We want our own AC servo motor, with the pulse coder built in, for the feed axes of the machine tools we build. Figure on 6,000 a year. Customers run these for years on busy shop floors, so it must be solid, but it sits in the middle of the price range. The ratings are 23 Nm at stall on 20 A, 63 Nm peak on the amplifier's 60 A, 2000 rpm, and 3.5 kW continuous at that speed. Our amplifier runs off 200 V three-phase and is set up for eight poles and 146 V between lines at top speed, motor warm. The control wants 2500 lines a turn, an index and a four-bit Gray code for commutation, on 5 V and no more than 0.35 A. No brake needed.

It has to drop into our existing mounts: a recess for a 114.3 mm spigot 3 mm high, four M12 bolts on a 200 mm circle, and a pocket 175 mm wide, open on top. Keep it within 400 mm behind the mounting face and under 40 kg. The shaft end is straight, 35 mm by 79 mm, with a 10 x 8 x 63 key and an M8 thread in the end. Belt pull reaches 4.4 kN, 42 mm out from the face, and a jam can put 69 Nm on the shaft. Our cables end in MIL-C-5015 plugs, 22-22 for power and 20-29 for signals. Both sockets should face up and stay within 140 mm of the shaft axis, not counting the plugs.

It'll work in still air at 40 C, with coolant splashing about and gear oil at the flange, so aim for IP55. We also want a warning signal before the winding cooks. And our service people must be able to change the pulse coder with the motor still bolted to the machine.

**Design reasoning**

**What the numbers ask for**

The belt load sizes the shaft and the front end. With bearings centred 21.5 and 252 mm behind the mounting face, 4.4 kN at 42 mm out puts 4.4 × 294 / 230.5 = 5.6 kN on the front bearing and 1.2 kN on the rear one. The 175 mm pocket sizes the magnetic circuit, and still air sets the copper loss. At 2000 rpm, 3.5 kW is only 16.7 Nm, so stall is the harder case for the winding.

**No casing inside a 175 mm pocket**

The usual layout is a round stack in an aluminium sleeve. A 4 mm sleeve would leave 167 mm for the steel. I let the laminations be the outer wall instead: an octagon 173 mm across flats, clamped between two brackets. Its yoke is 8.35 mm at the thinnest and carries 1.15 mWb / (8.35 × 152 mm) = 0.9 T. The sleeve would cut that yoke to about 5.4 mm and raise it to 1.4 T before any load current, which leaves little for the 60 A peak. It would also add a casting and a joint in the heat path.

Four M6 tie bolts run through the octagon's edges, where there is spare steel. At 10 kN each they hold 40 kN × 0.1 × 0.086 m = 344 Nm by friction, against a 69 Nm jam. They engage 17 mm of thread in the front bracket. Flange sealant closes both seams and varnish seals the stack.

**Enough flux from ferrite**

Rare-earth magnets would make a smaller rotor, but they don't suit a mid-priced motor. A plain ferrite ring on a 113 mm rotor has 44.4 mm a pole. At 0.345 T warm that is 2.3 mWb, of which the useful fundamental is 81%, or 1.9 mWb. The stall torque needs about 2.2.

So the magnets stand like spokes between laminated poles. Each pole collects from two faces 30 mm wide, 60 mm in all. I estimate 2.29 mWb a pole, still to be tested. With 66 turns in series and a winding factor of 0.945, 4.44 × 133 Hz × 66 × 0.945 × 2.29 mWb gives 84.5 V a phase, or 146 V between lines. Torque is 3 × 84.5 × 20 / 209 = 24 Nm.

There are 16 blocks of 30 × 18 × 74.8 mm. Hooks on the pole tips hold them against 0.198 kg × 209² × 0.038 m = 330 N each at full speed. The bulging pole faces leave a gap of 0.5 mm at the middle and about 2 mm at the tips, to bring the flux wave near a sine. Eight rods tie the core to two end plates. These are stainless, since plain steel would short neighbouring poles.

**Winding and heat**

Thirty-six slots with eight poles give 72 cogging steps a turn; 48 slots would give 48, which are coarser. Each coil has 22 turns of 1.25 mm wire, and each phase has four parallel paths. A phase is 66 turns × 0.5 m over 4.9 mm², or 0.118 ohm cold and about 0.169 at 130 C. Stall loss is 3 × 20² × 0.169, or about 200 W.

The body has about 0.2 m² of side wall. At 100 C in free 40 C air it would shed roughly 0.2 × 12 × 60 = 144 W. The pocket's walls keep air from the sides, so they and the flange must take the rest. Metal that hot burns a hand at a touch, so before release the machine needs a vented guard over the motor. It slows the air, so the heat test must be run with it in place. Slot insulation is a class F laminate of polyester film faced with aramid paper. A thermostat on the rear coil ends opens at 140 C, below the class limit of 155 C.

**Shaft and bearings**

The shaft is C45. It stays 35 mm until behind the oil seal, because a 38 mm seat for the seal would take 6 mm from the straight end at its root. The critical section is the front circlip's groove: 4.4 kN × 52 mm / 5177 mm³ = 44 MPa. With a notch factor of 4 that is about 180 MPa, against roughly 250 MPa for this steel in rotation.

A 6308 at the front is located both ways, so the drive end stays put. A 6206 at the rear floats against a 200 N wave spring, which takes up heat growth and the stack's ±0.25 mm. The rear bearing sits in a separate holder. The opening that it closes is 116 mm, so the 113 mm rotor goes in after the housing is bolted up. A one-piece rear bracket would mean closing the housing round a magnetised rotor.

Concentricity comes from machined datums and coiled spring pins, which have no play. The holder's play adds about 0.03 mm of offset. The pins also carry the earth across the seams.

**A pulse coder that comes off as a unit**

A disc straight on the motor shaft would save two bearings. But its reading gap is 0.15 mm in use, and the stack alone varies by ±0.25 mm. So the coder has its own housing and two preloaded 6900 bearings. A steel bellows coupling drives it without backlash, through a spigot that slides in the motor shaft until it is tightened.

At a track radius of 27 mm the lines are 0.068 mm apart, so disc and reticle are centred within 0.01 mm. The coder shaft is hollow: the coupling's screw is reached through it from the rear.

**Making 6,000 a year**

- Stator sheets: 1.8 million a year, so a progressive die. The stack is gauged to height and laser welded.
- Front bracket: gravity die cast A356, for its thick corners and loaded hub.
- Rear bracket, bearing holder and coder housing: die cast A380, with seats machined.
- Shaft: turned, then ground between centres.
- Cap: moulded PBT-GF30, with metal spacers under its screws.
- Bought: bearings, seals, coupling, magnets, glass, receptacles and thermostat.

**Leads**

Three 2.5 mm² leads run from the power receptacle to the coil ends, and a fourth earths the rear bracket. The signal harness lies once round the coder, so the cap can rest beside the motor while it is unplugged. The thermostat's pair has its own plug in the rear wall and stays off the coder's boards.

**Assembly and service**

Front bearing and retainer go into the front bracket; then come the wound stack, rear bracket and tie bolts. The core is shrunk on the shaft at 200 C, magnetised and balanced. The rotor enters from the rear, followed by holder, oil seal, coder and cap. The seal goes on over a thin sleeve, which keeps its lip off the keyway.

To change the coder, let the motor cool, take off the guard and the cap, pull both plugs, loosen the coupling through the hollow shaft and remove four M4 screws. The new one needs its commutation zero set, with direct current holding the rotor.

**Check against the brief**

- 23 Nm at 20 A: 24 Nm calculated; to be tested.
- 63 Nm at 60 A: about 64 Nm estimated, as the teeth saturate. The margin is thin; to be tested.
- 2000 rpm, 146 V, eight poles: met by calculation with the motor warm and unloaded. Under load the winding's resistance and inductance add to the voltage; to be tested. Cold magnets raise the voltage to about 178 V; whether the amplifier accepts that is still to be asked of the buyer.
- 3.5 kW continuous, still air at 40 C: to be tested on a real mount, because the flange must carry heat.
- Coder: 2500 lines, index and four Gray tracks, met. Current is about 0.17 A estimated; to be tested.
- Spigot 114.3 × 3 mm, four 13.5 mm holes on 200 mm, key 10 × 8 × 63 and M8 thread: met.
- Shaft end: met, 35 mm straight over the whole 79 mm.
- Pocket: met at nominal size, 174.4 mm at the widest. The 0.3 mm a side must also take paint, casting tolerance and any offset, so these must be summed before tooling, the rear bracket narrowed if they don't fit, and the first castings checked.
- Length behind the face: met, 347 of 400 mm.
- Sockets facing up: met, 125 of 140 mm from the axis with dust covers on.
- Mass: met, about 34 of 40 kg.
- 4.4 kN: met for shaft strength, 180 of 250 MPa. Front bearing life is the weak spot: (41 / 5.6)³ million turns is about 3,300 hours at constant full load and speed. Feed axes average far less, but years on a busy floor aren't shown: the buyer must give the mean load and speed, and a hard-driven belt axis will need a stronger front bearing.
- 69 Nm jam: met for the shaft, at 8 MPa, and the tie bolts, at 344 Nm. The rotor's shrunk-on end plates yield at their bores, so their grip when hot must be worked out, the fit or steel changed if it falls short, and the result tested.
- MIL-C-5015 connectors, 22-22 and 20-29, and coder change in place, from the rear: met.
- Overheat signal: not shown. At stall one phase can take twice the mean heat, away from the only thermostat. The heat test must show it opening before any coil passes 155 C; if not, each phase needs one.
- IP55: to be tested; the two long seams depend on a careful sealant bead, and the cap presses its gasket over only about 2 mm beside the tie bolts' counterbores.
- Gear oil at the flange: to be tested. The seal is NBR, good to about 100 C; a hotter lip needs FKM.
- 6,000 a year: the processes suit it. Price: not costed.

The coder runs at about 100 C by estimate, so its scanner must be rated for at least 110 C. That is the first temperature to measure.

Protection from burns is missed: the model lacks the guard. The pocket leaves it no room at the sides, and the rear bracket's wall, 3.6 mm thick at the stack and about 6 mm at the rear, is too thin for blind threads to hold its screws. Still to be worked out are how far the pocket's own walls cover the body, what holds the guard, and how the plugs stay within reach and the nameplate in sight.

design.py (build123d, millimetres) builds the pieces and their assembly, and ends with product, the parts list, where each made piece names the folder of its shop programs. Its other words: bodies: what moves as one, the first standing still; joins: how the copies of a body hold; joints: a tree, each at 0 in the pose drawn; cables: drawn only; order: each copy with the way it comes from, and how far; show: about six seconds of the product at work; stands: false if it is held, hung or bolted down; mounted: what a wall, door or bench holds; carries: the load of its use; yearly: how many are made in a year; spec: the ratings, loads, sizes and flows of such a product; drives: what moves each axis; tools: tool points with their payload; tolerances: datums, sizes and fits that matter, by piece. Part 1 of 3:

FILE: design.py
"""AC servo motor without a casing, with a built-in pulse coder: 23 Nm and 20 A at stall, 2000 rpm, 146 V, 8 poles.

The motor is drawn along its own Z, from the flange face toward the cap, with the connectors toward +Y.
"""

import math

from build123d import *


# Housing
FLANGE, BODY, EDGE_R = 174, 173, 6  # the square flange; the octagon across flats, and its edges
FRONT_L, STACK_L, REAR_L, CAP_L = 55, 152, 91, 47.4
STACK_Z, REAR_Z, END_Z = FRONT_L, FRONT_L + STACK_L, FRONT_L + STACK_L + REAR_L
EDGE_CIRCLE, PIN_CIRCLE = 86, 89.3  # radii on which the tie bolts and cap screws stand, and the dowels
TIE_ANGLE, CAP_SCREW_ANGLE = 22.5, 67.5  # four of each, at alternate edges
STOCK, FRONT_STOCK, DRAFT, CORE_DRAFT = 0.5, 1.2, 0.7, 1.5  # pressure die castings, and the gravity cast front bracket
CLEAR = {2: 2.2, 3: 3.4, 4: 4.5, 5: 5.5, 6: 6.6}  # clearance holes, ISO 273
PITCH = {2: 0.4, 3: 0.5, 4: 0.7, 5: 0.8, 6: 1, 8: 1.25}  # ISO 261
SOCKET_HEADS, SOCKET_DEPTH = {3: (5.5, 2.5), 4: (7, 3), 5: (8.5, 4), 6: (10, 5)}, 0.55  # ISO 4762: head and key; depth over the size
WASHER_T, SPRING_WASHER_T, NYLON_WASHER_T, TERMINAL_T = 0.8, 0.5, 0.5, 0.8  # M4, M4, M3, M4
LEAD = 0.5  # lead-in chamfers
EDGE_BREAK = 0.4  # on the brackets' cut edges that a hand meets
DOWEL_D, DOWEL_L, DOWEL_DEPTH, DOWEL_WALL = 4, 16, 9, 0.8  # coiled spring pins, which leave no play

# Front bracket: flange of the 174 frame, with a 114.3 spigot and four M12 on a 200 circle
PLATE_T, EAR_H, EAR_R, CORNER_R, EAR_BLEND = 9, 17, 18, 14, 5
EAR_EDGE_R, PLATE_EDGE_R, FLANGE_TRIM = 1.5, 1.2, 0.3  # body and bosses are cut back by this much to the square, so that they lie flush with it
MOUNT_CIRCLE, MOUNT_D = 100, 13.5
SPOT_D, SPOT_DEPTH, SPOT_OPEN = 25, 1, 240  # seats for ISO 7089 M12 washers, and the degrees of their edge that lie clear of the body
SPIGOT_D, SPIGOT_H = 114.3, 3
FRONT_WALL, FRONT_ROOM, BOSS_R, TIE_BOSS_R, PIN_BOSS_R, RIB_T, RIB_H = 7, 165, 6.5, 6, 3.3, 4, 18
FRONT_BEARING, FRONT_BEARING_Z = (40, 90, 23), 10  # 6308
SEAL, SEAL_LIP_D, RELIEF_D = (35, 55, 8), 53, 78  # DIN 3760; the stop behind the seal lets the front circlip through, which is 52.6 wide when spread
RETAINER_Z = FRONT_BEARING_Z + FRONT_BEARING[2]
HUB_R, HUB_Z = 51, RETAINER_Z - 0.3  # the hub ends short, so that the retainer clamps the outer ring
RETAINER_D, RETAINER_T, RETAINER_CIRCLE, RETAINER_THREAD = 112, 5, 50.5, 13  # screwed on from inside, while the bracket is open
TIE_THREAD = 19
BONDED_SEAL, BONDED_LIP = (8.2, 11, 1), (6.7, 8.2, 1.3)  # steel ring and rubber lip, under the heads of the tie bolts
TIE_BOLT_L, TIE_BOLT_THREAD, TIE_SHANK_D = 235, 24, 5.35  # M6, rolled on a shank of the pitch diameter

# Rear bracket, from its joint with the stack
NOTCH_Z, NOTCH_X, NOTCH_Y, TIE_SEAT_Z, TIE_SEAT_D = 68, 26.5, 77, 65, 13
TIE_RECESS_D, TIE_RECESS_L, TIE_RECESS_CONE = BONDED_SEAL[1] + 0.3, 2, 140  # it centres the bonded seal over the bolt's hole
REAR_WIDEST, REAR_ROOM, REAR_WALL, REAR_DRAFT = 174.4, 165.5, 5, 1.2  # the die parts at the notches' floor
PAD, PAD_Y, PAD_Z, PAD_HOLE, PAD_BLEND = 41.5, 101, 67.5, 36.5, 3.5
OPENING_D, COLLAR_R, COLLAR_L = 116, 63, 10  # the rotor enters here
HOLDER_CIRCLE, CAP_THREAD, PAD_THREAD = 64, 12, 8
EARTH_AT, EARTH_Z = (66, 58), REAR_L - COLLAR_L  # radius and angle
BULKHEAD_AT, BULKHEAD_D, BULKHEAD_PROUD = (66, 157.5), 8, 2  # the thermostat's socket in the rear wall
LATCH_W, LATCH_SLIT, LATCH_BARB, LATCH_PLAY = 2.5, 0.5, 0.4, 0.2  # the socket's two latches
HOLDER_PIN_AT = (64, 337.5)  # it clocks the bearing holder; grooved, so that it stays in its through hole, and solid, so that it shuts it

# Stator: 36 slots, two-layer lap winding in star, 22 turns of 1.25 wire a coil, four paths
SHEET_T = 0.5
# The stack is built to its height, not to a count: it is pressed at 5 MPa, gauged, and brought to 152 +-0.25 by adding or taking off sheets
STATOR_SHEETS = round(STACK_L / SHEET_T)
BORE_D, SLOTS, TOOTH, SLOT_MOUTH, SLOT_TOP, SLOT_FOOT = 114, 36, 4.6, 2.8, 58.5, 74
SLOT_ANGLE = 360 / SLOTS
LINER_T, LINER_L, WEDGE_T, WEDGE_W = 0.25, STACK_L + 6, 1, 5.1
LINER_TOP, LINER_END = SLOT_TOP + 0.1, (LINER_L - STACK_L) / 2
SEPARATOR_W, PHASE_PAPER_W, PHASE_PAPER_ARC = 6.65, 20, 359.8  # between the two layers: in each slot, and round each end
COIL_SPAN, COIL_W, COIL_H, COIL_GAP, COIL_END = 4, 5.2, 7.7, 0.6, 24
NOSE_R = COIL_H + COIL_GAP / 2
COIL_R = SLOT_TOP + WEDGE_T + NOSE_R
LINK_D, LINK_LEAN = 3, {"U": 51, "V": 17, "W": -17, "star": -51}  # degrees round the coils' noses
CORD_D, THERMOSTAT, THERMOSTAT_ANGLE, THERMOSTAT_Z = 1.5, (4, 7, 14), 180, 3.5
THERMOSTAT_SLEEVE_T, THERMOSTAT_SLEEVE_L = 0.5, 19

# Rotor: ferrite spokes between laminated poles, carried by rods and two end plates
POLES, ROTOR_D, ROTOR_BORE = 8, 113, 45
MAGNET, MAGNET_R, MAGNET_PLAY = (30, 18, 74.8), 23.2, 0.2
HOOK_TIP = (54.4, 7.5)
ROD_D, ROD_CIRCLE, ROD_TIGHT, ROD_HOLE_D = 8, 43, 0.04, 8.1
END_PLATE_D, END_PLATE_T, CENTRE_DISC_T, CENTRE_DISC_BORE = 108, 10, 2, 42.2
UNIT_L = (STACK_L - CENTRE_DISC_T) / 2
UNIT_SHEETS = round(UNIT_L / SHEET_T)
ROD_L = STACK_L + 2 * END_PLATE_T

# Shaft: straight end 35 x 79, with a key to DIN 6885 and an end thread to DIN 332
SHAFT_D, SHAFT_L, END_THREAD = 35, 79, 19
END_CENTRE_D, END_BORE_D, END_BORE_L = 12.2, 8.4, 6  # DIN 332 D M8: the 60 degree centre that it is ground on, and the bore behind it
KEY, KEY_DEPTH, KEY_Z = (10, 8, 63), 5, -42
SHAFT_COLLAR_D, CORE_SEAT_D, SHRINK, NECK_D = 52, 42, 0.08, 37  # the stainless end plates still grip when hot
CORE_KEY, CORE_KEY_DEPTH, HUB_KEYWAY = (8, 7, 18), 4, (8.05, 3.3)  # it backs the shrink fit
JOURNAL_TIGHT = 0.01  # every bearing has clearance C3, which its press fit doesn't use up
K5 = {30: (0.002, 0.011), 40: (0.002, 0.013)}  # ISO 286, for the two journals
FRONT_CLIP = (37.5, 47, 1.75)  # DIN 471 40: groove, outside, thickness
REAR_BEARING, REAR_BEARING_Z = (30, 62, 16), 244  # 6206
SHAFT_END_Z = REAR_BEARING_Z + REAR_BEARING[2] + 2
WAVE_SPRING, WAVES, SPRING_ROOM = (52, REAR_BEARING[1], 0.6), 4, 3  # it clings in the holder's bore

# Bearing holder, from the rear face of the rear bracket
HOLDER_D, HOLDER_T, HOLDER_SPIGOT_L, HOLDER_PLAY, HOLDER_HUB_R, HOLDER_BORE_D = 140, 6, 10, 0.06, 37, 36
HOLDER_NOTCH = 12  # it clears the thermostat's socket and plug
HOLDER_MOUTH_Z = REAR_BEARING_Z - END_Z - 1
HOLDER_FLOOR_Z = REAR_BEARING_Z - END_Z + REAR_BEARING[2] + SPRING_ROOM
PILOT_D, PILOT_L, ENCODER_CIRCLE = 104, 3, 63

# Pulse coder, from the rear face of the holder: 2500 lines, index, four commutation tracks
ENCODER_Z = END_Z + HOLDER_T
COUPLING_D, COUPLING_L, COUPLING_BASE, COUPLING_HUB, COUPLING_SLIT = 25, 27, 5, 10, 0.8  # steel bellows between a clamp hub and an expanding spigot
COUPLING_SPIGOT, COUPLING_CONE, COUPLING_PLAY = (12, 14), (7.6, 9.6, 7), 0.04
BELLOWS_BORE, BELLOWS_WALL, BELLOWS_FOLDS, CLAMP_SCREW_AT = 17, 0.3, 5, (8.5, 3.5)
SHAFT_BORE_L = COUPLING_SPIGOT[1] + 1  # the spigot slides in it until it is tightened, and so takes up the stack's tolerance
ENCODER_D, ENCODER_EAR, ENCODER_EAR_R, ENCODER_EAR_T, ENCODER_FLOOR = 110, 21, 6, 6, 4
ZERO_RANGE, ZERO_SLOT, PILOT_PLAY = 4, 5, 0.1  # the housing turns 4 degrees each way on its pilot, to trim the commutation's zero
ENCODER_HUB_D, ENCODER_HUB_Z, ENCODER_LIP_D = 31, (-12, 5.5), 19
ENCODER_BEARING, ENCODER_BEARING_Z = (10, 22, 6), -9  # two 6900, preloaded back to back
PRELOAD_WASHER, PRELOAD_ROOM = (18, ENCODER_BEARING[1], 0.2), 1  # a wave washer between the outer rings; a spacer between the inner ones sets its room
ENCODER_SPAN = ENCODER_BEARING[2] + PRELOAD_ROOM
ENCODER_SEAT_Z = ENCODER_BEARING_Z + ENCODER_SPAN + ENCODER_BEARING[2]
BORE_CLIP, BORE_CLIP_LUG = (18.5, 23, 1), 4.2  # DIN 472 22; its lugs reach in to 14.6
BORE_CLIP_Z = ENCODER_BEARING_Z - 0.2  # it leaves the front outer ring room to follow the washer
ENCODER_SPACER = (10.1, 12.5, 4)  # it passes inside those lugs, from the inner rings to the coupling's hub
COUPLING_Z = ENCODER_BEARING_Z - ENCODER_SPACER[2] - COUPLING_L
ENCODER_SHAFT_Z = COUPLING_Z + COUPLING_L - COUPLING_HUB + 0.5
ENCODER_SHAFT_BORE, STEM_D, STEM_HOLE_D = 6, 9, 10  # the spigot's screw is reached through the main board and the shaft
RETICLE, RETICLE_Z, READ_GAP = (25, 7, 0.7), 9.5, 0.2  # the fixed slits, chrome side up under the disc, which the preload draws 0.05 nearer
GAP_BAND = 0.02  # plus or minus, on the reticle's thickness and on each face that sets the gap
DISC, DISC_Z, DISC_SEAT_D, TRACK_R = (12, 64, 1.5), RETICLE_Z + RETICLE[2] + READ_GAP, 22, 27
POSTS, POST_D, POST_PLAY, POST_LEAD = [(-10, -TRACK_R), (10, -TRACK_R)], 4, 0.1, 0.3  # they locate the sensor board, and carry the reticle
RING_D, RING_WALL, RING_H, RING_CIRCLE, RING_BOSS_Z = 88, 2, 16, 39.5, -4
GATE_FLAT = 0.8  # the dust ring's gate lies on a flat this deep, so that its vestige clears the housing's recess
EMITTER_D, EMITTER_RIM_D, EMITTER_SINK, EMITTER_PITCH = 4.7, 5.6, 1, 2.54
BOARD_T, BOARD_HOLE_D, LEAD_HOLE_D = 1.6, 3.2, 0.8
BOARD_Z = ENCODER_FLOOR + RING_H
ENCODER_SHAFT_END = BOARD_Z + LEAD  # the stem ends inside the main board's hole, where the leads under the cap can't rub on it
SENSOR_BOARD, SENSOR_BOARD_R, SENSOR_BOARD_Y, SENSOR_BOARD_Z, SENSOR_BOARD_REACH = (48, 24), 2, -30, 6, 41.2
SENSOR_SCREWS = [(-20.5, -29.5), (20.5, -29.5)]  # outside the disc
STRIPS, STRIP_PINS, PIN_PITCH = [(-12, -35.5), (12, -35.5)], 6, 2
STRIP_SIGNALS = [("SA", "SB", "SZ", "LAMP"), ("SC1", "SC2", "SC4", "SC8")]
STRIP_NETS = [("+5V", "GND", *signals) for signals in STRIP_SIGNALS]  # both strips have the supply on pin 1 and its return on pin 2
SOCKET_POLES, SOCKET_Y, SOCKET = 12, 30, (28, 9.4, 6.4)  # Molex DuraClik, lying on the main board

# Cap, from its seat on the gasket
CAP_GASKET_T, CAP_GAP = 2, 1.4  # foam, squeezed by 30%
CAP_Z = END_Z + CAP_GAP
CAP, CAP_WALL, CAP_DRAFT, CAP_EDGE_R, FLUTE, FLUTE_R = 162, 3, 1, 1.5, 6, 4
CAP_INSIDE_R = CAP_WALL / 2  # between the end wall and the sides
RIM, RIM_T, LUG_T, LUG_R = 172, 3, 4.6, 8
CAP_PAD_W, CAP_PAD_Z, CAP_PAD_HOLE = 45, 23.1, 29.5
CAP_GASKET, CAP_GASKET_HOLE = (146, RIM), 6.8  # it clings to the cap's spacers
SPACER_BORE, SPACER_D, SPACER_TIGHT = 5.3, 7, 0.1  # the cap's screws clamp through these

# Receptacles to MIL-C-5015: flange, hole spacing, thread, rear shell
POWER = dict(flange=41.3, holes=31.75, thread=34.9, shell=31.8)  # MS3102A22-22P, 1 3/8-18 UNEF
SIGNAL = dict(flange=38.1, holes=29.36, thread=31.75, shell=28.6)  # MS3102A20-29P, 1 1/4-18 UNEF
RECEPTACLE_T, RECEPTACLE_R, RECEPTACLE_HOLE_D, BARREL_L, SHELL_L, CUP_L, POWER_PIN = 3.2, 4, 3.1, 19, 10, 6, 5.5
GASKET_T, GASKET_GAP = 1, 0.8  # rubber, squeezed by 20%
COVER_H, COVER_WALL, COVER_R, COVER_DRAFT, SLEEVE_L = 23.5, 1.2, 4, 0.5, 10

# Nameplate
LABEL, LABEL_Z, FILM, FILM_Z, LABEL_T, LABEL_R = (49, 52), 175, (65, 65), 173.5, 0.2, 1

FLOOR = (Align.CENTER, Align.CENTER, Align.MIN)
HANG = (Align.CENTER, Align.CENTER, Align.MAX)


def polar(radius, angle):
    return radius * math.cos(math.radians(angle)), radius * math.sin(math.radians(angle))


def around(radius, first, count=4):
    return [polar(radius, first + 360 * k / count) for k in range(count)]


def square(side):
    return [(x * side / 2, y * side / 2) for x, y in ((1, 1), (-1, 1), (-1, -1), (1, -1))]


def lean(height, angle):
    """What a drafted wall moves over its height."""
    return height * math.tan(math.radians(angle))


TIE_BOLTS, CAP_SCREWS = around(EDGE_CIRCLE, TIE_ANGLE), around(EDGE_CIRCLE, CAP_SCREW_ANGLE)
PINS = around(PIN_CIRCLE, CAP_SCREW_ANGLE)
DOWELS = PINS[::2]
MOUNT_HOLES, RETAINER_SCREWS = around(MOUNT_CIRCLE, 45), around(RETAINER_CIRCLE, 45)
HOLDER_SCREWS, ENCODER_SCREWS, RING_SCREWS = around(HOLDER_CIRCLE, 0), around(ENCODER_CIRCLE, 45), around(RING_CIRCLE, 45)
RODS = around(ROD_CIRCLE, 180 / POLES, POLES)


def section(points):
    """Half of a round piece, from its corners (radius, z)."""
    with BuildSketch(Plane.XZ) as half:
        Polygon(*points, align=None)
    return half.sketch


def octagon(across, z=0, radius=EDGE_R):
    with BuildSketch(Plane.XY.offset(z)) as outline:
        RegularPolygon(across / 2, 8, major_radius=False, rotation=22.5)
        fillet(outline.vertices(), radius)
    return outline.sketch


def hollow(across, z, tie_r, pin_r, blend, groove_r=0):
    """The inside of a bracket: an octagon with a boss, or a groove for a tie bolt, at each edge."""
    with BuildSketch(Plane.XY.offset(z)) as outline:
        RegularPolygon(across / 2, 8, major_radius=False, rotation=22.5)
        with Locations(*TIE_BOLTS):
            Circle(groove_r or tie_r, mode=Mode.ADD if groove_r else Mode.SUBTRACT)
        with Locations(*PINS):
            Circle(pin_r, mode=Mode.SUBTRACT)
        fillet(outline.vertices(), blend)
    return outline.sketch


def hanging(outline, depth, angle):
    """A drafted prism under a level sketch."""
    with BuildPart() as prism:
        extrude(outline, amount=depth, taper=angle)
        mirror(about=Plane(outline.face()), mode=Mode.REPLACE)
    return prism.part


def drill_depth(size, thread):
    return thread + 3 * PITCH[size]


def tapped(size, thread):
    """A blind tapped hole, from z = 0 down."""
    core, depth = (size - PITCH[size]) / 2, drill_depth(size, thread)
    with BuildPart() as hole:
        revolve(section([(0, 0), (size / 2, 0), (size / 2, -thread), (core, -thread), (core, -depth), (0, -depth)]), Axis.Z)
    return hole.part


def dowel_hole():
    """A reamed hole with its lead-in, from z = 0 down."""
    r = DOWEL_D / 2
    with BuildPart() as hole:
        revolve(section([(0, 0), (r + 0.3, 0), (r, -0.3), (r, -DOWEL_DEPTH), (r - 0.1, -DOWEL_DEPTH), (r - 0.1, -DOWEL_DEPTH - 1), (0, -DOWEL_DEPTH - 1)]), Axis.Z)
    return hole.part


def at(points, z, flip=False):
    """Places at height z; flipped ones have their Z toward the shaft end."""
    return [Location((x, y, z), (180 * flip, 0, 0)) for x, y in points]


def level(builder, z, within=0.01):
    return builder.edges().filter_by_position(Axis.Z, z - within, z + within)


def border(shape, axis, rank=-1):
    """The outer edge of a flat face across an axis: the farthest along it, or the one of this rank."""
    return shape.faces().filter_by(axis).sort_by(axis)[rank].outer_wire()


def reach(edge):
    """How far the middle of an edge is from the axis."""
    return math.hypot((edge @ 0.5).X, (edge @ 0.5).Y)


def ring(bore, outside, thick):
    with BuildPart() as part:
        with BuildSketch():
            Circle(outside / 2)
            Circle(bore / 2, mode=Mode.SUBTRACT)
        extrude(amount=thick)
    return part.part


# ---------------------------------------------------------------- brackets

SEAL_Z = SEAL[2] - SPIGOT_H
FRONT_BORE = [  # from the hub's end to the seal's stop
    (FRONT_BEARING[1] / 2 + 1, HUB_Z), (FRONT_BEARING[1] / 2, HUB_Z - 1), (FRONT_BEARING[1] / 2, FRONT_BEARING_Z),
    (RELIEF_D / 2, FRONT_BEARING_Z), (RELIEF_D / 2, FRONT_WALL), (SEAL_LIP_D / 2, FRONT_WALL), (SEAL_LIP_D / 2, SEAL_Z)]
SEAL_BORE = [(SEAL[1] / 2 + LEAD, -SPIGOT_H), (SEAL[1] / 2, 1 - SPIGOT_H), (SEAL[1] / 2, SEAL_Z), (SEAL_LIP_D / 2, SEAL_Z)]
SPIGOT = [(SPIGOT_D / 2 - LEAD, -SPIGOT_H), (SPIGOT_D / 2, LEAD - SPIGOT_H), (SPIGOT_D / 2, 0)]


def front_casting():
    stock, top, seat = FRONT_STOCK, FRONT_L + FRONT_STOCK, FRONT_BEARING[1] / 2
    with BuildPart() as casting:
        # Flange plate, corner bosses and body, blended, cut to the square, and rounded along its edge
        with Locations((0, 0, -stock)):
            Cylinder(FLANGE, PLATE_T + stock, align=FLOOR)
        with BuildSketch(Plane.XY.offset(PLATE_T)) as ears:
            with Locations(*MOUNT_HOLES):
                Circle(EAR_R)
            RectangleRounded(FLANGE + FLANGE_TRIM, FLANGE + FLANGE_TRIM, CORNER_R + FLANGE_TRIM / 2, mode=Mode.INTERSECT)
            fillet([v for v in ears.vertices() if min(abs(v.X), abs(v.Y)) < MOUNT_HOLES[0][0] and max(abs(v.X), abs(v.Y)) > FLANGE / 2], EDGE_R)
        extrude(amount=EAR_H - PLATE_T, taper=2)
        fillet(level(casting, EAR_H), EAR_EDGE_R)
        extrude(octagon(FLANGE + FLANGE_TRIM, -stock), amount=top + stock, taper=DRAFT)
        fillet([e for e in level(casting, EAR_H).filter_by(GeomType.LINE) if reach(e) < FLANGE / 2 + 1], EAR_BLEND)
        fillet([e for e in level(casting, PLATE_T) if e.length < FLANGE], EAR_BLEND - 1)
        with BuildSketch(Plane.XY.offset(-stock)):
            RectangleRounded(FLANGE, FLANGE, CORNER_R)
        extrude(amount=top + stock, taper=DRAFT, mode=Mode.INTERSECT)
        fillet([e for e in level(casting, PLATE_T) if max(abs((e @ 0.5).X), abs((e @ 0.5).Y)) > FLANGE / 2 - 0.5], PLATE_EDGE_R)
        # Room for the coil ends
        add(hanging(hollow(FRONT_ROOM, top, TIE_BOSS_R, PIN_BOSS_R + 1, 4), top - FRONT_WALL, CORE_DRAFT), mode=Mode.SUBTRACT)
        fillet(level(casting, FRONT_WALL), 2)
        # Hub with four screw bosses, and ribs to the wall
        with BuildSketch(Plane.XY.offset(FRONT_WALL)) as hub:
            Circle(HUB_R + 1)
            with Locations(*RETAINER_SCREWS):
                Circle(BOSS_R)
            fillet([v for v in hub.vertices() if abs(math.hypot(v.X, v.Y) - HUB_R - 1) < 0.01 and abs(v.Y) > 1], 3)
        extrude(amount=HUB_Z + stock - FRONT_WALL, taper=2)
        fillet([e for e in level(casting, FRONT_WALL) if reach(e) < HUB_R + 9], 2)
        with BuildSketch(Plane.XY.offset(FRONT_WALL)):
            with PolarLocations((seat + FRONT_ROOM / 2) / 2 + 1, 8):
                Rectangle(FRONT_ROOM / 2 - seat, RIB_T + 1)
        extrude(amount=RIB_H - FRONT_WALL, taper=3)
        # Spigot, and the cored bores
        spigot, mouth = SPIGOT_D / 2 + stock, -SPIGOT_H - stock
        seal, lip, relief, bore = (d / 2 - stock for d in (SEAL[1], SEAL_LIP_D, RELIEF_D, FRONT_BEARING[1]))
        revolve(section([(0, mouth), (spigot - 0.15, mouth), (spigot, -stock), (0, -stock)]), Axis.Z)
        revolve(section([(0, mouth), (seal + 0.1, mouth), (seal - 0.3, SEAL_Z - stock), (lip - 0.2, SEAL_Z - stock), (lip, FRONT_WALL + stock),
                         (relief - 0.2, FRONT_WALL + stock), (relief, FRONT_BEARING_Z + stock), (bore - 0.7, FRONT_BEARING_Z + stock),
                         (bore + 0.1, HUB_Z + stock), (0, HUB_Z + stock)]), Axis.Z, mode=Mode.SUBTRACT)
        with Locations(*at(MOUNT_HOLES, -stock)):
            Cone(MOUNT_D / 2 - stock - 0.6, MOUNT_D / 2 - stock, EAR_H + stock, align=FLOOR, mode=Mode.SUBTRACT)
    return casting.part


def spot_break():
    """What the chamfer mill takes off the edge of a spot face, from +X on."""
    r = SPOT_D / 2
    with BuildPart() as cut:
        revolve(section([(r - EDGE_BREAK, 0), (r - EDGE_BREAK, -2 * EDGE_BREAK), (r + EDGE_BREAK, 0)]), Axis.Z, SPOT_OPEN)
    return cut.part


def make_front_bracket():
    with BuildPart() as bracket:
        add(front_casting())
        # Turned faces, spigot and bores
        split(bisect_by=Plane.XY.offset(FRONT_L), keep=Keep.BOTTOM)
        revolve(section([(0, -9), (FLANGE, -9), (FLANGE, 0), *SPIGOT[::-1], *SEAL_BORE, *FRONT_BORE[-2::-1], (60, HUB_Z), (60, HUB_Z + 2), (0, HUB_Z + 2)]),
                Axis.Z, mode=Mode.SUBTRACT)
        # Mounting holes
        with Locations(*at(MOUNT_HOLES, EAR_H)):
            Cylinder(MOUNT_D / 2, EAR_H, align=HANG, mode=Mode.SUBTRACT)
        with Locations(*at(MOUNT_HOLES, EAR_H - SPOT_DEPTH)):
            Cylinder(SPOT_D / 2, EAR_H, align=FLOOR, mode=Mode.SUBTRACT)
        # Broken edges round the flange face, both mouths of its holes, and the spot faces
        chamfer([e for e in level(bracket, 0) if reach(e) > SPIGOT_D / 2 + 1], EDGE_BREAK)
        chamfer([e for e in level(bracket, EAR_H - SPOT_DEPTH).filter_by(GeomType.CIRCLE) if abs(e.radius - MOUNT_D / 2) < 0.01], EDGE_BREAK)
        with Locations((0, 0, EAR_H)):
            with PolarLocations(MOUNT_CIRCLE, 4, 45):
                add(spot_break(), rotation=(0, 0, -SPOT_OPEN / 2), mode=Mode.SUBTRACT)
        # Retainer screws, tie bolts and dowels
        with Locations(*at(RETAINER_SCREWS, HUB_Z)):
            add(tapped(5, RETAINER_THREAD), mode=Mode.SUBTRACT)
        with Locations(*at(TIE_BOLTS, FRONT_L)):
            add(tapped(6, TIE_THREAD), mode=Mode.SUBTRACT)
        with Locations(*at(DOWELS, FRONT_L)):
            add(dowel_hole(), mode=Mode.SUBTRACT)
    return bracket.part


PAD_FACE = Plane((0, PAD_Y, PAD_Z), x_dir=(1, 0, 0), z_dir=(0, 1, 0))
REAR_FLOOR_Z, GROOVE_END_Z = REAR_L - REAR_WALL, TIE_SEAT_Z - 6
NARROWING = lean(GROOVE_END_Z + STOCK, REAR_DRAFT) + 0.2
OPENING = [(OPENING_D / 2 + LEAD, REAR_L), (OPENING_D / 2, REAR_L - LEAD), (OPENING_D / 2, REAR_L - COLLAR_L - 1)]


def pad_outline(y, foot=0.0):
    half, front, back = PAD / 2 + foot, PAD_Z - PAD / 2 - foot, PAD_Z + PAD / 2
    with BuildSketch(Plane.XZ.offset(-y)) as pad:
        Polygon((-half, front), (half, front), (half + 0.5, NOTCH_Z), (half, back), (-half, back), (-half - 0.5, NOTCH_Z), align=None)
        fillet([v for v in pad.vertices() if abs(abs(v.X) - half) < 0.01], RECEPTACLE_R + foot)
    return pad.sketch


def pad_core():
    """The side core that opens the connector pad."""
    with BuildPart() as core:
        with BuildSketch(PAD_FACE.offset(STOCK)):
            Circle(PAD_HOLE / 2)
        extrude(amount=-24, taper=2)
    return core.part


def rear_room():
    return hollow(REAR_ROOM - 2 * NARROWING, GROOVE_END_Z, TIE_SEAT_D / 2 + 3, PIN_BOSS_R + NARROWING, 2.4)


def rear_casting():
    top = REAR_L + STOCK
    with BuildPart() as casting:
        # Body and connector pad, drafted both ways from the parting
        add(hanging(octagon(REAR_WIDEST, NOTCH_Z), NOTCH_Z + STOCK, DRAFT))
        extrude(octagon(REAR_WIDEST, NOTCH_Z), amount=top - NOTCH_Z, taper=REAR_DRAFT)
        loft([pad_outline(BODY / 2 + PAD_BLEND - rise, PAD_BLEND - run) for rise, run in (polar(PAD_BLEND, angle) for angle in (15, 40, 65, 90))])
        extrude(pad_outline(BODY / 2 + PAD_BLEND), amount=PAD_Y + STOCK - BODY / 2 - PAD_BLEND, dir=(0, 1, 0))
        # Notches for the tie bolts' heads
        with BuildSketch(Plane.XY.offset(top), mode=Mode.PRIVATE) as notch:
            Polygon((-NOTCH_X, NOTCH_Y), (-NOTCH_X, 95), (-55, 95), (-55, NOTCH_Y), align=None)
            fillet(notch.vertices(), 4)
        cutter = hanging(notch.sketch, top - NOTCH_Z, REAR_DRAFT)
        with PolarLocations(0, 4):
            add(cutter, mode=Mode.SUBTRACT)
        with Locations(*at(TIE_BOLTS, TIE_SEAT_Z + STOCK)):
            Cone(TIE_SEAT_D / 2 - 0.9, TIE_SEAT_D / 2 - 0.2, top - TIE_SEAT_Z - STOCK, align=FLOOR, mode=Mode.SUBTRACT)
        # Room for the coil ends and leads; the tie bolts lie in grooves, which end at the bosses under their heads
        extrude(hollow(REAR_ROOM, -STOCK, 0, PIN_BOSS_R, 3, groove_r=CLEAR[6] / 2 + NARROWING), amount=GROOVE_END_Z + STOCK, taper=REAR_DRAFT, mode=Mode.SUBTRACT)
        extrude(rear_room(), amount=REAR_FLOOR_Z - GROOVE_END_Z, taper=CORE_DRAFT, mode=Mode.SUBTRACT)
        fillet(level(casting, REAR_FLOOR_Z), 1.5)
        # Collar round the opening, with bosses for the holder's screws and pin, the earth lead and the thermostat's socket
        with BuildSketch(Plane.XY.offset(REAR_FLOOR_Z), mode=Mode.PRIVATE) as collar:
            Circle(COLLAR_R)
            with Locations(*HOLDER_SCREWS, polar(*EARTH_AT), polar(*HOLDER_PIN_AT)):
                Circle(5.5)
            with Locations(polar(*BULKHEAD_AT)):
                Circle(BULKHEAD_D / 2 + 3)
            fillet([v for v in collar.vertices() if abs(math.hypot(v.X, v.Y) - COLLAR_R) < 0.01], 2)
        add(hanging(collar.sketch, COLLAR_L - REAR_WALL, 4))
        fillet([e for e in level(casting, REAR_FLOOR_Z) if reach(e) < BULKHEAD_AT[0] + BULKHEAD_D], 1)
        revolve(section([(0, 0), (OPENING_D / 2 - 0.3, 0), (OPENING_D / 2 - 0.3, REAR_L - COLLAR_L), (OPENING_D / 2 - 0.9, top), (0, top)]), Axis.Z, mode=Mode.SUBTRACT)
        # Bosses for the cap's screws, and cored leads for the holes
        with Locations(*at(CAP_SCREWS, REAR_L - 1)):
            Cone(3.9, 5.3, drill_depth(5, CAP_THREAD) + 1, align=HANG)
        for places, r, depth in ((CAP_SCREWS, 1.85, CAP_THREAD - 1), (HOLDER_SCREWS, 1.85, COLLAR_L - 3), ([polar(*EARTH_AT), polar(*HOLDER_PIN_AT)], 1.55, COLLAR_L - 4),
                                 ([polar(*BULKHEAD_AT)], BULKHEAD_D / 2 - 0.4, COLLAR_L - 2)):
            with Locations(*at(places, top)):
                Cone(r - lean(depth, 3), r, depth, align=HANG, mode=Mode.SUBTRACT)
        add(pad_core(), mode=Mode.SUBTRACT)
    return casting.part


def tie_seat():
    """The counterbore for a tie bolt, from its seat up: a cone leads the bonded seal into its recess."""
    r, recess = TIE_SEAT_D / 2, TIE_RECESS_D / 2
    wall = TIE_RECESS_L - lean(r - recess, 90 - TIE_RECESS_CONE / 2)
    with BuildPart() as bore:
        revolve(section([(0, 0), (recess, 0), (recess, wall), (r, TIE_RECESS_L), (r, REAR_L), (0, REAR_L)]), Axis.Z)
    return bore.part


def make_rear_bracket():
    with BuildPart() as bracket:
        add(rear_casting())
        # Turned faces and opening; milled pad
        split(bisect_by=Plane.XY, keep=Keep.TOP)
        revolve(section([(0, REAR_L + 2), (FLANGE, REAR_L + 2), (FLANGE, REAR_L), *OPENING, (0, OPENING[-1][1])]), Axis.Z, mode=Mode.SUBTRACT)
        split(bisect_by=PAD_FACE, keep=Keep.BOTTOM)
        # Tie bolts in their counterbores
        with Locations(*at(TIE_BOLTS, TIE_SEAT_Z)):
            add(tie_seat(), mode=Mode.SUBTRACT)
            Cylinder(CLEAR[6] / 2, REAR_L, align=HANG, mode=Mode.SUBTRACT)
        # Broken edges round the rear face and the pad
        for axis in (Axis.Z, Axis.Y):
            chamfer(border(bracket, axis).edges(), EDGE_BREAK)
        # Tapped holes, dowels, and the seat of the thermostat's socket
        with Locations(*at(CAP_SCREWS, REAR_L)):
            add(tapped(5, CAP_THREAD), mode=Mode.SUBTRACT)
        with Locations(*at(HOLDER_SCREWS, REAR_L)):
            Cylinder(5 / 2, COLLAR_L, align=HANG, mode=Mode.SUBTRACT)
        with Locations(*at([polar(*EARTH_AT)], REAR_L)):
            Cylinder(4 / 2, COLLAR_L, align=HANG, mode=Mode.SUBTRACT)
        with Locations(*[PAD_FACE.location * Pos(x, y) for x, y in square(POWER["holes"])]):
            add(tapped(3, PAD_THREAD), mode=Mode.SUBTRACT)
        with Locations(*at(DOWELS, 0, flip=True)):
            add(dowel_hole(), mode=Mode.SUBTRACT)
        for place, d in ((HOLDER_PIN_AT, DOWEL_D), (BULKHEAD_AT, BULKHEAD_D)):
            with Locations(*at([polar(*place)], REAR_L)):
                Cylinder(d / 2, COLLAR_L + 1, align=HANG, mode=Mode.SUBTRACT)
    return bracket.part


HOLDER_R = (OPENING_D - HOLDER_PLAY) / 2
HOLDER_OUTSIDE = [(HOLDER_R - LEAD, -HOLDER_SPIGOT_L), (HOLDER_R, LEAD - HOLDER_SPIGOT_L), (HOLDER_R, 0)]
HOLDER_SEAT = [
    (REAR_BEARING[1] / 2 + LEAD, HOLDER_MOUTH_Z), (REAR_BEARING[1] / 2, HOLDER_MOUTH_Z + LEAD),
    (REAR_BEARING[1] / 2, HOLDER_FLOOR_Z), (HOLDER_BORE_D / 2 - 1, HOLDER_FLOOR_Z)]
HOLDER_PILOT = [(PILOT_D / 2 + LEAD, HOLDER_T), (PILOT_D / 2, HOLDER_T - LEAD), (PILOT_D / 2, HOLDER_T - PILOT_L - 1), (PILOT_D / 2 - 2, HOLDER_T - PILOT_L - 1)]


def holder_casting():
    mouth, floor, top = HOLDER_MOUTH_Z - STOCK, HOLDER_FLOOR_Z - STOCK, HOLDER_T + STOCK
    seat, bore, pilot, rim = REAR_BEARING[1] / 2, HOLDER_BORE_D / 2, PILOT_D / 2, HOLDER_D / 2
    with BuildPart() as casting:
        with BuildSketch(Plane.XZ) as half:
            Polygon((seat - 0.25, mouth), (HOLDER_HUB_R, mouth), (HOLDER_HUB_R + 0.5, floor + 1), (HOLDER_R - 2, -HOLDER_SPIGOT_L), (HOLDER_R + 0.3, -HOLDER_SPIGOT_L),
                    (HOLDER_R + 0.7, -STOCK), (rim, -STOCK), (rim - 0.3, top), (pilot - 0.3, top), (pilot - 1.2, -7), (seat + 3, floor + 5),
                    (bore + 0.3, floor + 5), (bore, floor), (seat - 0.85, floor), align=None)
            fillet([v for v in half.vertices() if any(math.dist((v.X, v.Y), p) < 0.01 for p in ((HOLDER_HUB_R + 0.5, floor + 1), (pilot - 1.2, -7), (seat + 3, floor + 5)))], 3)
        revolve(axis=Axis.Z)
    return casting.part


def make_bearing_holder():
    with BuildPart() as holder:
        add(holder_casting())
        revolve(section([(0, HOLDER_MOUTH_Z - 2), (HOLDER_D, HOLDER_MOUTH_Z - 2), (HOLDER_D, HOLDER_MOUTH_Z), *HOLDER_SEAT, (0, HOLDER_FLOOR_Z)]), Axis.Z, mode=Mode.SUBTRACT)
        revolve(section([*HOLDER_OUTSIDE, (HOLDER_D, 0), (HOLDER_D, -HOLDER_SPIGOT_L)]), Axis.Z, mode=Mode.SUBTRACT)
        revolve(section([(0, HOLDER_T + 2), (HOLDER_D, HOLDER_T + 2), (HOLDER_D, HOLDER_T), *HOLDER_PILOT, (0, HOLDER_PILOT[-1][1])]), Axis.Z, mode=Mode.SUBTRACT)
        for places, d in ((HOLDER_SCREWS, CLEAR[5]), (ENCODER_SCREWS, 4), ([polar(*HOLDER_PIN_AT)], CLEAR[DOWEL_D])):
            with Locations(*at(places, 0)):
                Cylinder(d / 2, HOLDER_T, align=FLOOR, mode=Mode.SUBTRACT)
        with BuildSketch():
            with Locations(Location((*polar(BULKHEAD_AT[0] + HOLDER_NOTCH / 2, BULKHEAD_AT[1]), 0), BULKHEAD_AT[1])):
                SlotCenterToCenter(HOLDER_NOTCH, HOLDER_NOTCH)
        extrude(amount=HOLDER_T, mode=Mode.SUBTRACT)
    return holder.part


BULKHEAD_L, NOSE_D, NOSE_L = COLLAR_L + BULKHEAD_PROUD, 5.5, 7


def bulkhead_nose():
    """The part of the thermostat's plug that is inside its socket, with the rib that keys it."""
    with BuildPart() as nose:
        with BuildSketch():
            Circle(NOSE_D / 2)
            with Locations((NOSE_D / 2, 0)):
                Rectangle(1, 1.2)
        extrude(amount=-NOSE_L)
    return nose.part


def make_thermostat_socket():
    """From its mouth."""
    r, barb, catch = BULKHEAD_D / 2 + 0.04, BULKHEAD_D / 2 + LATCH_BARB, LATCH_PLAY - BULKHEAD_PROUD
    with BuildPart() as socket:
        revolve(section([(0, 0), (r - LEAD, 0), (barb, catch + 0.3), (barb, catch), (0, catch)]), Axis.Z)
        Box(LATCH_W, 2 * BULKHEAD_D, NOSE_L, align=HANG, mode=Mode.INTERSECT)
        revolve(section([(0, 0), (r - LEAD, 0), (r, -LEAD), (r, -BULKHEAD_L), (r + 1.5, -BULKHEAD_L), (r + 1.5, -BULKHEAD_L - 3), (0, -BULKHEAD_L - 3)]), Axis.Z)
        add(bulkhead_nose(), mode=Mode.SUBTRACT)
        with GridLocations(LATCH_W + LATCH_SLIT, 0, 2, 1):
            Box(LATCH_SLIT, 2 * BULKHEAD_D, NOSE_L, align=HANG, mode=Mode.SUBTRACT)
    return socket.part


def make_thermostat_plug():
    with BuildPart() as plug:
        Cylinder(BULKHEAD_D / 2, BULKHEAD_L, align=FLOOR)
        chamfer(plug.edges().sort_by(Axis.Z)[-1], 1)
        add(bulkhead_nose())
    return plug.part


def make_bearing_retainer():
    with BuildPart() as retainer:
        with BuildSketch():
            Circle(RETAINER_D / 2)
            Circle(RELIEF_D / 2, mode=Mode.SUBTRACT)
            with Locations(*RETAINER_SCREWS):
                Circle(CLEAR[5] / 2, mode=Mode.SUBTRACT)
        extrude(amount=RETAINER_T)
    return retainer.part


# ---------------------------------------------------------------- stator

FLANK_ANGLE = SLOT_ANGLE / 2  # a slot's flanks are parallel to the teeth
SLOT_R = SLOT_FOOT * math.sin(math.radians(FLANK_ANGLE)) - TOOTH / 2


def slot_outline(inset=0.0, top=SLOT_TOP):
    """The body of the slot on +X, or what lies inset from its wall."""
    x, y = polar(SLOT_R - inset, 90 + FLANK_ANGLE)
    half = y - lean(SLOT_FOOT + x - top, FLANK_ANGLE)
    with BuildSketch() as slot:
        with BuildLine():
            Polyline((SLOT_FOOT + x, y), (top, half), (top, -half), (SLOT_FOOT + x, -y))
            ThreePointArc((SLOT_FOOT + x, -y), (SLOT_FOOT + SLOT_R - inset, 0), (SLOT_FOOT + x, y))
        make_face()
    return slot.sketch


def slot_punch():
    with BuildSketch() as slot:
        add(slot_outline())
        with Locations((BORE_D / 2 + 0.5, 0)):
            Rectangle(4, SLOT_MOUTH)
    return slot.sketch


def make_stator_lamination():
    with BuildPart() as sheet:
        with BuildSketch():
            add(octagon(BODY))
            Circle(BORE_D / 2, mode=Mode.SUBTRACT)
            with PolarLocations(0, SLOTS):
                add(slot_punch(), mode=Mode.SUBTRACT)
            with Locations(*TIE_BOLTS):
                Circle(CLEAR[6] / 2, mode=Mode.SUBTRACT)
            with Locations(*PINS):  # for the stacking pins and the dowels
                Circle(DOWEL_D / 2, mode=Mode.SUBTRACT)
        extrude(amount=SHEET_T)
    return sheet.part


def make_slot_liner():
    with BuildPart() as liner:
        with BuildSketch():
            add(slot_outline(top=LINER_TOP))
            add(slot_outline(LINER_T), mode=Mode.SUBTRACT)
        extrude(amount=LINER_L)
    return liner.part


def make_slot_wedge():
    with BuildPart() as wedge:
        Box(WEDGE_W, LINER_L, WEDGE_T, align=FLOOR)
    return wedge.part


def make_slot_separator():
    with BuildPart() as separator:
        Box(SEPARATOR_W, LINER_L, LINER_T, align=FLOOR)
    return separator.part


def make_phase_paper():
    """A band between the inner and the outer layer of the coil ends, where the phases cross."""
    with BuildPart() as band:
        with BuildSketch(Plane.XZ):
            with Locations((COIL_R, PHASE_PAPER_W / 2)):
                Rectangle(LINER_T, PHASE_PAPER_W)
        revolve(axis=Axis.Z, revolution_arc=PHASE_PAPER_ARC)
    return band.part


def make_coil():
    """22 turns: down the top layer of one slot and back in the bottom layer of the fourth next, with a diamond at each end."""
    half, layer = COIL_SPAN * SLOT_ANGLE / 2, (COIL_H + COIL_GAP) / 2
    end = [(0, 5, COIL_W), (2.5, 8.5, 8), (7.5, 12.5, 8.6), (12.5, 16.5, 8.6), (17.5, 20.5, 8), (half, COIL_END, COIL_W)]  # degrees, height, width
    rows = [(a, -STACK_L / 2 - h, w) for a, h, w in end[::-1]] + [(a, STACK_L / 2 + h, w) for a, h, w in end]
    with BuildPart() as coil:
        for radius, start, way in ((COIL_R - layer, 0, 1), (COIL_R + layer, 2 * half, -1)):
            for angle, z, width in rows:
                with BuildSketch(Location((*polar(radius, start + way * angle), z), start + way * angle)):
                    RectangleRounded(COIL_H, width, 1.2)
            loft(ruled=True)
        for way in (1, -1):
            z = way * (STACK_L / 2 + COIL_END)
            with BuildSketch(Location((*polar(COIL_R - layer, half), z), half)):
                RectangleRounded(COIL_H, COIL_W, 1.2)
            revolve(axis=Axis((*polar(COIL_R, half), z), (*polar(way, half + 90), 0)), revolution_arc=180)
    return coil.part


def link_seat(name):
    """Radius and z of a link that lies on the rear noses of the coils."""
    rise, out = polar(NOSE_R + LINK_D / 2, LINK_LEAN[name])
    return COIL_R + out, REAR_Z + COIL_END + rise


def wire_ring(radius, d):
    with BuildPart() as wire:
        Torus(radius, d / 2)
    return wire.part


def make_link(name):
    return wire_ring(link_seat(name)[0], LINK_D)


def make_lacing_cord():
    return wire_ring(COIL_R + NOSE_R + CORD_D / 2, CORD_D)


def make_thermostat():
    with BuildPart() as switch:
        with BuildSketch():
            RectangleRounded(*THERMOSTAT[:2], 1)
        extrude(amount=THERMOSTAT[2])
    return switch.part


def make_thermostat_sleeve():
    """Shut at one end, and open 4.5 past the switch, over its leads."""
    wall = THERMOSTAT_SLEEVE_T
    with BuildPart() as sleeve:
        with BuildSketch(Plane.XY.offset(-wall)):
            RectangleRounded(THERMOSTAT[0] + 2 * wall, THERMOSTAT[1] + 2 * wall, 1 + wall)
        extrude(amount=THERMOSTAT_SLEEVE_L)
        with BuildSketch():
            RectangleRounded(*THERMOSTAT[:2], 1)
        extrude(amount=THERMOSTAT_SLEEVE_L, mode=Mode.SUBTRACT)
    return sleeve.part


def make_earth_terminal():
    with BuildPart() as terminal:
        add(ring(4.3, 8, TERMINAL_T))
        with Locations((5.5, 0, 0)):
            Box(5, 4, TERMINAL_T, align=FLOOR)
        with BuildSketch(Plane.YZ.offset(6.5)):
            with Locations((0, 2.3)):
                Circle(2.3)
        extrude(amount=5.5)
    return terminal.part


# ---------------------------------------------------------------- rotor

def magnet_window(play=MAGNET_PLAY):
    """The window on +X, open outward between the two hooks."""
    with BuildSketch() as window:
        with Locations((MAGNET_R + MAGNET[0] / 2, 0)):
            Rectangle(MAGNET[0] + play, MAGNET[1] + play)
        with Locations((HOOK_TIP[0], 0)):
            Rectangle(6, 2 * HOOK_TIP[1])
    return window.sketch


def pole_faces():
    """Eight bulging faces, which make the flux in the gap a sine wave."""
    tip_r, tip = math.hypot(*HOOK_TIP), math.degrees(math.atan2(HOOK_TIP[1], HOOK_TIP[0]))
    with BuildSketch() as outline:
        with BuildLine():
            for start in range(0, 360, 360 // POLES):
                Line(polar(tip_r, start - tip), polar(tip_r, start + tip))
                ThreePointArc(polar(tip_r, start + tip), polar(ROTOR_D / 2, start + 180 / POLES), polar(tip_r, start + 360 / POLES - tip))
        make_face()
    return outline.sketch


def make_rotor_lamination():
    # The eight sectors of a layer hang together by 0.6 bridges under the magnets
    with BuildPart() as sheet:
        with BuildSketch():
            add(pole_faces())
            Circle(ROTOR_BORE / 2, mode=Mode.SUBTRACT)
            with PolarLocations(0, POLES):
                add(magnet_window(), mode=Mode.SUBTRACT)
            with Locations(*RODS):
                Circle(ROD_HOLE_D / 2, mode=Mode.SUBTRACT)
        extrude(amount=SHEET_T)
    return sheet.part


def make_centre_disc():
    with BuildPart() as disc:
        with BuildSketch():
            Circle(END_PLATE_D / 2)
            Circle(CENTRE_DISC_BORE / 2, mode=Mode.SUBTRACT)
            with Locations(*RODS):
                Circle(ROD_HOLE_D / 2, mode=Mode.SUBTRACT)
        extrude(amount=CENTRE_DISC_T)
    return disc.part


def make_end_plate():
    with BuildPart() as plate:
        with BuildSketch():
            Circle(END_PLATE_D / 2)
            Circle(CORE_SEAT_D / 2, mode=Mode.SUBTRACT)
            with Locations(*RODS):
                Circle(ROD_D / 2, mode=Mode.SUBTRACT)
        extrude(amount=END_PLATE_T)
        chamfer([e for e in plate.edges().filter_by(GeomType.CIRCLE) if e.radius < END_PLATE_D / 4], LEAD)
        Box(CORE_SEAT_D / 2 + HUB_KEYWAY[1], HUB_KEYWAY[0], END_PLATE_T, align=(Align.MIN, Align.CENTER, Align.MIN), mode=Mode.SUBTRACT)
    return plate.part


def make_rotor_rod():
    with BuildPart() as rod:
        Cylinder((ROD_D + ROD_TIGHT) / 2, ROD_L, align=FLOOR)
        chamfer(rod.edges().filter_by(GeomType.CIRCLE), LEAD)
    return rod.part

def make_magnet():
    with BuildPart() as magnet:
        Box(*MAGNET, align=FLOOR)
        chamfer(magnet.edges().filter_by(Axis.Z), LEAD)
    return magnet.part


CORE_Z, CORE_END_Z = STACK_Z - END_PLATE_T, REAR_Z + END_PLATE_T
CLIP_GROOVE_Z = FRONT_BEARING_Z - FRONT_CLIP[2] - 0.1
FRONT_JOURNAL_R, REAR_JOURNAL_R = (FRONT_BEARING[0] + JOURNAL_TIGHT) / 2, (REAR_BEARING[0] + JOURNAL_TIGHT) / 2
CORE_SEAT_R = (CORE_SEAT_D + SHRINK) / 2
SHAFT_FRONT = [  # from the drive end to the collar
    (SHAFT_D / 2 - 1, -SHAFT_L), (SHAFT_D / 2, 1 - SHAFT_L), (SHAFT_D / 2, SEAL_Z),  # the seal runs on the straight end
    (FRONT_JOURNAL_R, SEAL_Z + 1), (FRONT_JOURNAL_R, RETAINER_Z), (SHAFT_COLLAR_D / 2 - LEAD, RETAINER_Z), (SHAFT_COLLAR_D / 2, RETAINER_Z + LEAD), (SHAFT_COLLAR_D / 2, CORE_Z)]
SHAFT_REAR = [  # from the encoder end to the collar
    (REAR_JOURNAL_R - LEAD, SHAFT_END_Z), (REAR_JOURNAL_R, SHAFT_END_Z - 1), (REAR_JOURNAL_R, REAR_BEARING_Z), (NECK_D / 2 - LEAD, REAR_BEARING_Z), (NECK_D / 2, REAR_BEARING_Z - LEAD),
    (NECK_D / 2, CORE_END_Z + 7), (CORE_SEAT_R - LEAD, CORE_END_Z + 2), (CORE_SEAT_R, CORE_END_Z), (CORE_SEAT_R, CORE_Z)]
KEY_FLOOR = Plane((0, KEY_DEPTH - SHAFT_D / 2, KEY_Z), x_dir=(0, 0, 1), z_dir=(0, -1, 0))
CORE_KEY_Z = STACK_Z - CORE_KEY[2] / 2 - 0.3  # it ends short of the laminations
CORE_KEY_FLOOR = Plane((0, CORE_KEY_DEPTH - CORE_SEAT_D / 2, CORE_KEY_Z), x_dir=(0, 0, 1), z_dir=(0, -1, 0))
SHAFT_BORE_R, CENTRE_HOLE_D = COUPLING_SPIGOT[0] / 2, COUPLING_SPIGOT[0] + 2
CENTRE_HOLE_Z = SHAFT_END_Z - (CENTRE_HOLE_D / 2 - SHAFT_BORE_R) / lean(1, 30)
SHAFT_BORE = [(CENTRE_HOLE_D / 2, SHAFT_END_Z), (SHAFT_BORE_R, CENTRE_HOLE_Z), (SHAFT_BORE_R, SHAFT_END_Z - SHAFT_BORE_L), (SHAFT_BORE_R - 0.1, SHAFT_END_Z - SHAFT_BORE_L),
              (SHAFT_BORE_R - 0.1, SHAFT_END_Z - SHAFT_BORE_L - 2), (0, SHAFT_END_Z - SHAFT_BORE_L - 2)]
END_CENTRE_Z = (END_CENTRE_D - END_BORE_D) / 2 / lean(1, 30) - SHAFT_L
END_CENTRE = [(END_CENTRE_D / 2, -SHAFT_L), (END_BORE_D / 2, END_CENTRE_Z), (END_BORE_D / 2, END_BORE_L - SHAFT_L), (0, END_BORE_L - SHAFT_L)]


def make_shaft():
    with BuildPart() as shaft:
        revolve(section([(0, -SHAFT_L), *SHAFT_FRONT, *SHAFT_REAR[::-1], (0, SHAFT_END_Z)]), Axis.Z)
        with Locations((0, 0, CLIP_GROOVE_Z)):
            add(ring(FRONT_CLIP[0], SHAFT_COLLAR_D, FRONT_BEARING_Z - CLIP_GROOVE_Z), mode=Mode.SUBTRACT)
        with Locations(*at([(0, 0)], -SHAFT_L, flip=True)):
            add(tapped(8, END_THREAD), mode=Mode.SUBTRACT)
        revolve(section([(0, -SHAFT_L), *END_CENTRE]), Axis.Z, mode=Mode.SUBTRACT)
        for floor, (width, _, length) in ((KEY_FLOOR, KEY), (CORE_KEY_FLOOR, CORE_KEY)):
            with BuildSketch(floor):
                SlotOverall(length, width)
            extrude(amount=SHAFT_COLLAR_D / 2, mode=Mode.SUBTRACT)
        # Bore for the coupling's spigot; its mouth is the centre hole, and leads the spigot in
        revolve(section([(0, SHAFT_END_Z), *SHAFT_BORE]), Axis.Z, mode=Mode.SUBTRACT)
    return shaft.part


def parallel_key(width, height, length):
    """DIN 6885 A"""
    with BuildPart() as key:
        with BuildSketch():
            SlotOverall(length + 0.02, width + 0.02)
        extrude(amount=height)
        chamfer(key.edges().filter_by(Plane.XY), LEAD)
    return key.part


def bearing_ring(size, inner):
    """One ring of a sealed deep-groove bearing; the outer one takes the balls and the recessed seals with it."""
    bore, outside, width = size[0] / 2, size[1] / 2, size[2]
    land, edge = 0.315 * (outside - bore), 0.05 * (outside - bore)
    track = width / 2 - land / 2
    if inner:
        half = [(bore, edge), (bore + edge, 0), (bore + land, 0), (bore + land, track), (bore + 0.7 * land, track)]
    else:
        half = [(bore + 0.7 * land + 0.03, track + 0.03), (bore + land + 0.3, track + 0.03), (bore + land + 0.3, edge), (outside - land, edge), (outside - land, 0),
                (outside - edge, 0), (outside, edge)]
    with BuildPart() as race:
        revolve(section(half + [(r, width - z) for r, z in half[::-1]]), Axis.Z)
    return race.part


def circlip(bore, outside, thick):
    with BuildPart() as clip:
        add(ring(bore, outside, thick))
        with Locations((0, (bore + outside) / 4, 0)):
            Box(bore / 8, (outside - bore) / 2 + 1, thick, align=FLOOR, mode=Mode.SUBTRACT)
    return clip.part


def make_bore_circlip():
    """With its two lugs."""
    bore, outside, thick = BORE_CLIP
    with BuildPart() as clip:
        add(circlip(*BORE_CLIP))
        lugs = [polar((outside - BORE_CLIP_LUG) / 2, 90 + side * 20) for side in (-1, 1)]
        with Locations(*lugs):
            Cylinder(BORE_CLIP_LUG / 2 - 0.02, thick, align=FLOOR)
            Cylinder(1, thick, align=FLOOR, mode=Mode.SUBTRACT)
    return clip.part


def wave_washer(bore, outside, thick, room):
    swing, steps = (room + 0.2 - thick) / 2, 12 * WAVES
    with BuildPart() as spring:
        for k in range(steps + 1):
            angle = 2 + 356 * k / steps
            centre = (*polar((bore + outside) / 4, angle), room / 2 + swing * math.sin(math.radians(WAVES * 360 * k / steps)))
            with BuildSketch(Plane(centre, x_dir=(*polar(1, angle), 0), z_dir=(*polar(1, angle + 90), 0))):
                Rectangle((outside - bore) / 2, thick)
        loft(ruled=True)
    return spring.part


def make_wave_spring():
    """It is 5.2 high when free, and presses with 200 N (160 to 240 over the stack's tolerance)."""
    return wave_washer(*WAVE_SPRING, SPRING_ROOM)


def make_preload_washer():
    """It is 1.8 high when free, and presses the encoder's outer rings apart with 25 N."""
    return wave_washer(*PRELOAD_WASHER, PRELOAD_ROOM)


def make_oil_seal():
    """Its open side looks outward, toward the oil of the machine."""
    shaft, outside, width = SEAL[0] / 2, SEAL[1] / 2 + 0.12, SEAL[2]
    with BuildPart() as seal:
        revolve(section([(outside - 2, 0), (outside, 0), (outside, width - 0.8), (outside - 0.5, width), (shaft + 1.5, width), (shaft + 1.2, 5.5), (shaft - 0.2, 2.8),
                         (shaft + 1.2, 1.5), (shaft + 3, 1.5), (shaft + 3, width - 2), (outside - 2, width - 2)]), Axis.Z)
    return seal.part


# ---------------------------------------------------------------- pulse coder

CLAMP_SCREW = Location((CLAMP_SCREW_AT[0], -CLAMP_SCREW_AT[1], COUPLING_L - COUPLING_HUB / 2), (90, 0, 0))
CONE = [(COUPLING_CONE[1] / 2, -COUPLING_SPIGOT[1]), (COUPLING_CONE[0] / 2, COUPLING_CONE[2] - COUPLING_SPIGOT[1])]


def make_coupling():
    """From the shoulder of its spigot. The bellows is stiff in torsion and has no backlash; nothing in it slides."""
    r, spigot, tip, hub_z = COUPLING_D / 2, (COUPLING_SPIGOT[0] - COUPLING_PLAY) / 2, -COUPLING_SPIGOT[1], COUPLING_L - COUPLING_HUB
    bore, step = (ENCODER_BEARING[0] + COUPLING_PLAY) / 2, (hub_z - COUPLING_BASE) / (2 * BELLOWS_FOLDS)
    folds = [(r - 1 if k % 2 else BELLOWS_BORE / 2 + 1, COUPLING_BASE + k * step) for k in range(2 * BELLOWS_FOLDS + 1)]
    shift = BELLOWS_WALL * math.dist(*folds[:2]) / step
    with BuildPart() as coupling:
        revolve(section([*CONE, (CONE[1][0], -4), (CLEAR[3] / 2, -4), (CLEAR[3] / 2, COUPLING_BASE), *[(x - shift, z) for x, z in folds], (bore, hub_z),
                         (bore, COUPLING_L - LEAD), (bore + LEAD, COUPLING_L), (r, COUPLING_L), (r, hub_z), *folds[::-1], (r, COUPLING_BASE), (r, 0),
                         (spigot, 0), (spigot, tip + 1.5), (spigot - 0.8, tip)]), Axis.Z)
        # Slits of the spigot and of the hub, and the clamp screw across the latter
        with Locations((0, 0, tip)):
            with PolarLocations(0, 2, angular_range=180):
                Box(COUPLING_D, COUPLING_SLIT, COUPLING_SPIGOT[1] - 3, align=FLOOR, mode=Mode.SUBTRACT)
        with Locations((r / 2, 0, hub_z)):
            Box(r, COUPLING_SLIT, COUPLING_HUB, align=FLOOR, mode=Mode.SUBTRACT)
        with Locations(CLAMP_SCREW):
            Cylinder(3, r, align=FLOOR, mode=Mode.SUBTRACT)
            Cylinder(CLEAR[3] / 2, CLAMP_SCREW_AT[1], align=HANG, mode=Mode.SUBTRACT)
            Cylinder(3 / 2, COUPLING_D, align=HANG, mode=Mode.SUBTRACT)
    return coupling.part


def make_coupling_cone():
    """Its screw draws it into the slit spigot, which spreads in the motor shaft's bore."""
    with BuildPart() as cone:
        revolve(section([*CONE, *[(3 / 2, z) for _, z in CONE[::-1]]]), Axis.Z)
    return cone.part


ENCODER_PILOT_R, ENCODER_SEAT_R = (PILOT_D - PILOT_PLAY) / 2, (ENCODER_BEARING[1] + 0.03) / 2  # the outer rings are glued in
ENCODER_PILOT = [(ENCODER_PILOT_R - LEAD, -PILOT_L), (ENCODER_PILOT_R, LEAD - PILOT_L), (ENCODER_PILOT_R, 0)]
ENCODER_BORE = [(ENCODER_SEAT_R + LEAD, ENCODER_HUB_Z[0]), (ENCODER_SEAT_R, ENCODER_HUB_Z[0] + LEAD), (ENCODER_SEAT_R, ENCODER_SEAT_Z), (ENCODER_LIP_D / 2 - 1, ENCODER_SEAT_Z)]
CLIP_SLOT = BORE_CLIP[2] + 0.1


def zero_slot():
    """The cored slot of the ear on +X."""
    with BuildSketch(Plane.XY.offset(ENCODER_EAR_T)) as slot:
        with BuildLine():
            arc = CenterArc((0, 0), ENCODER_CIRCLE, -ZERO_RANGE, 2 * ZERO_RANGE)
        SlotArc(arc, ZERO_SLOT)
    return hanging(slot.sketch, ENCODER_EAR_T + STOCK, 2)
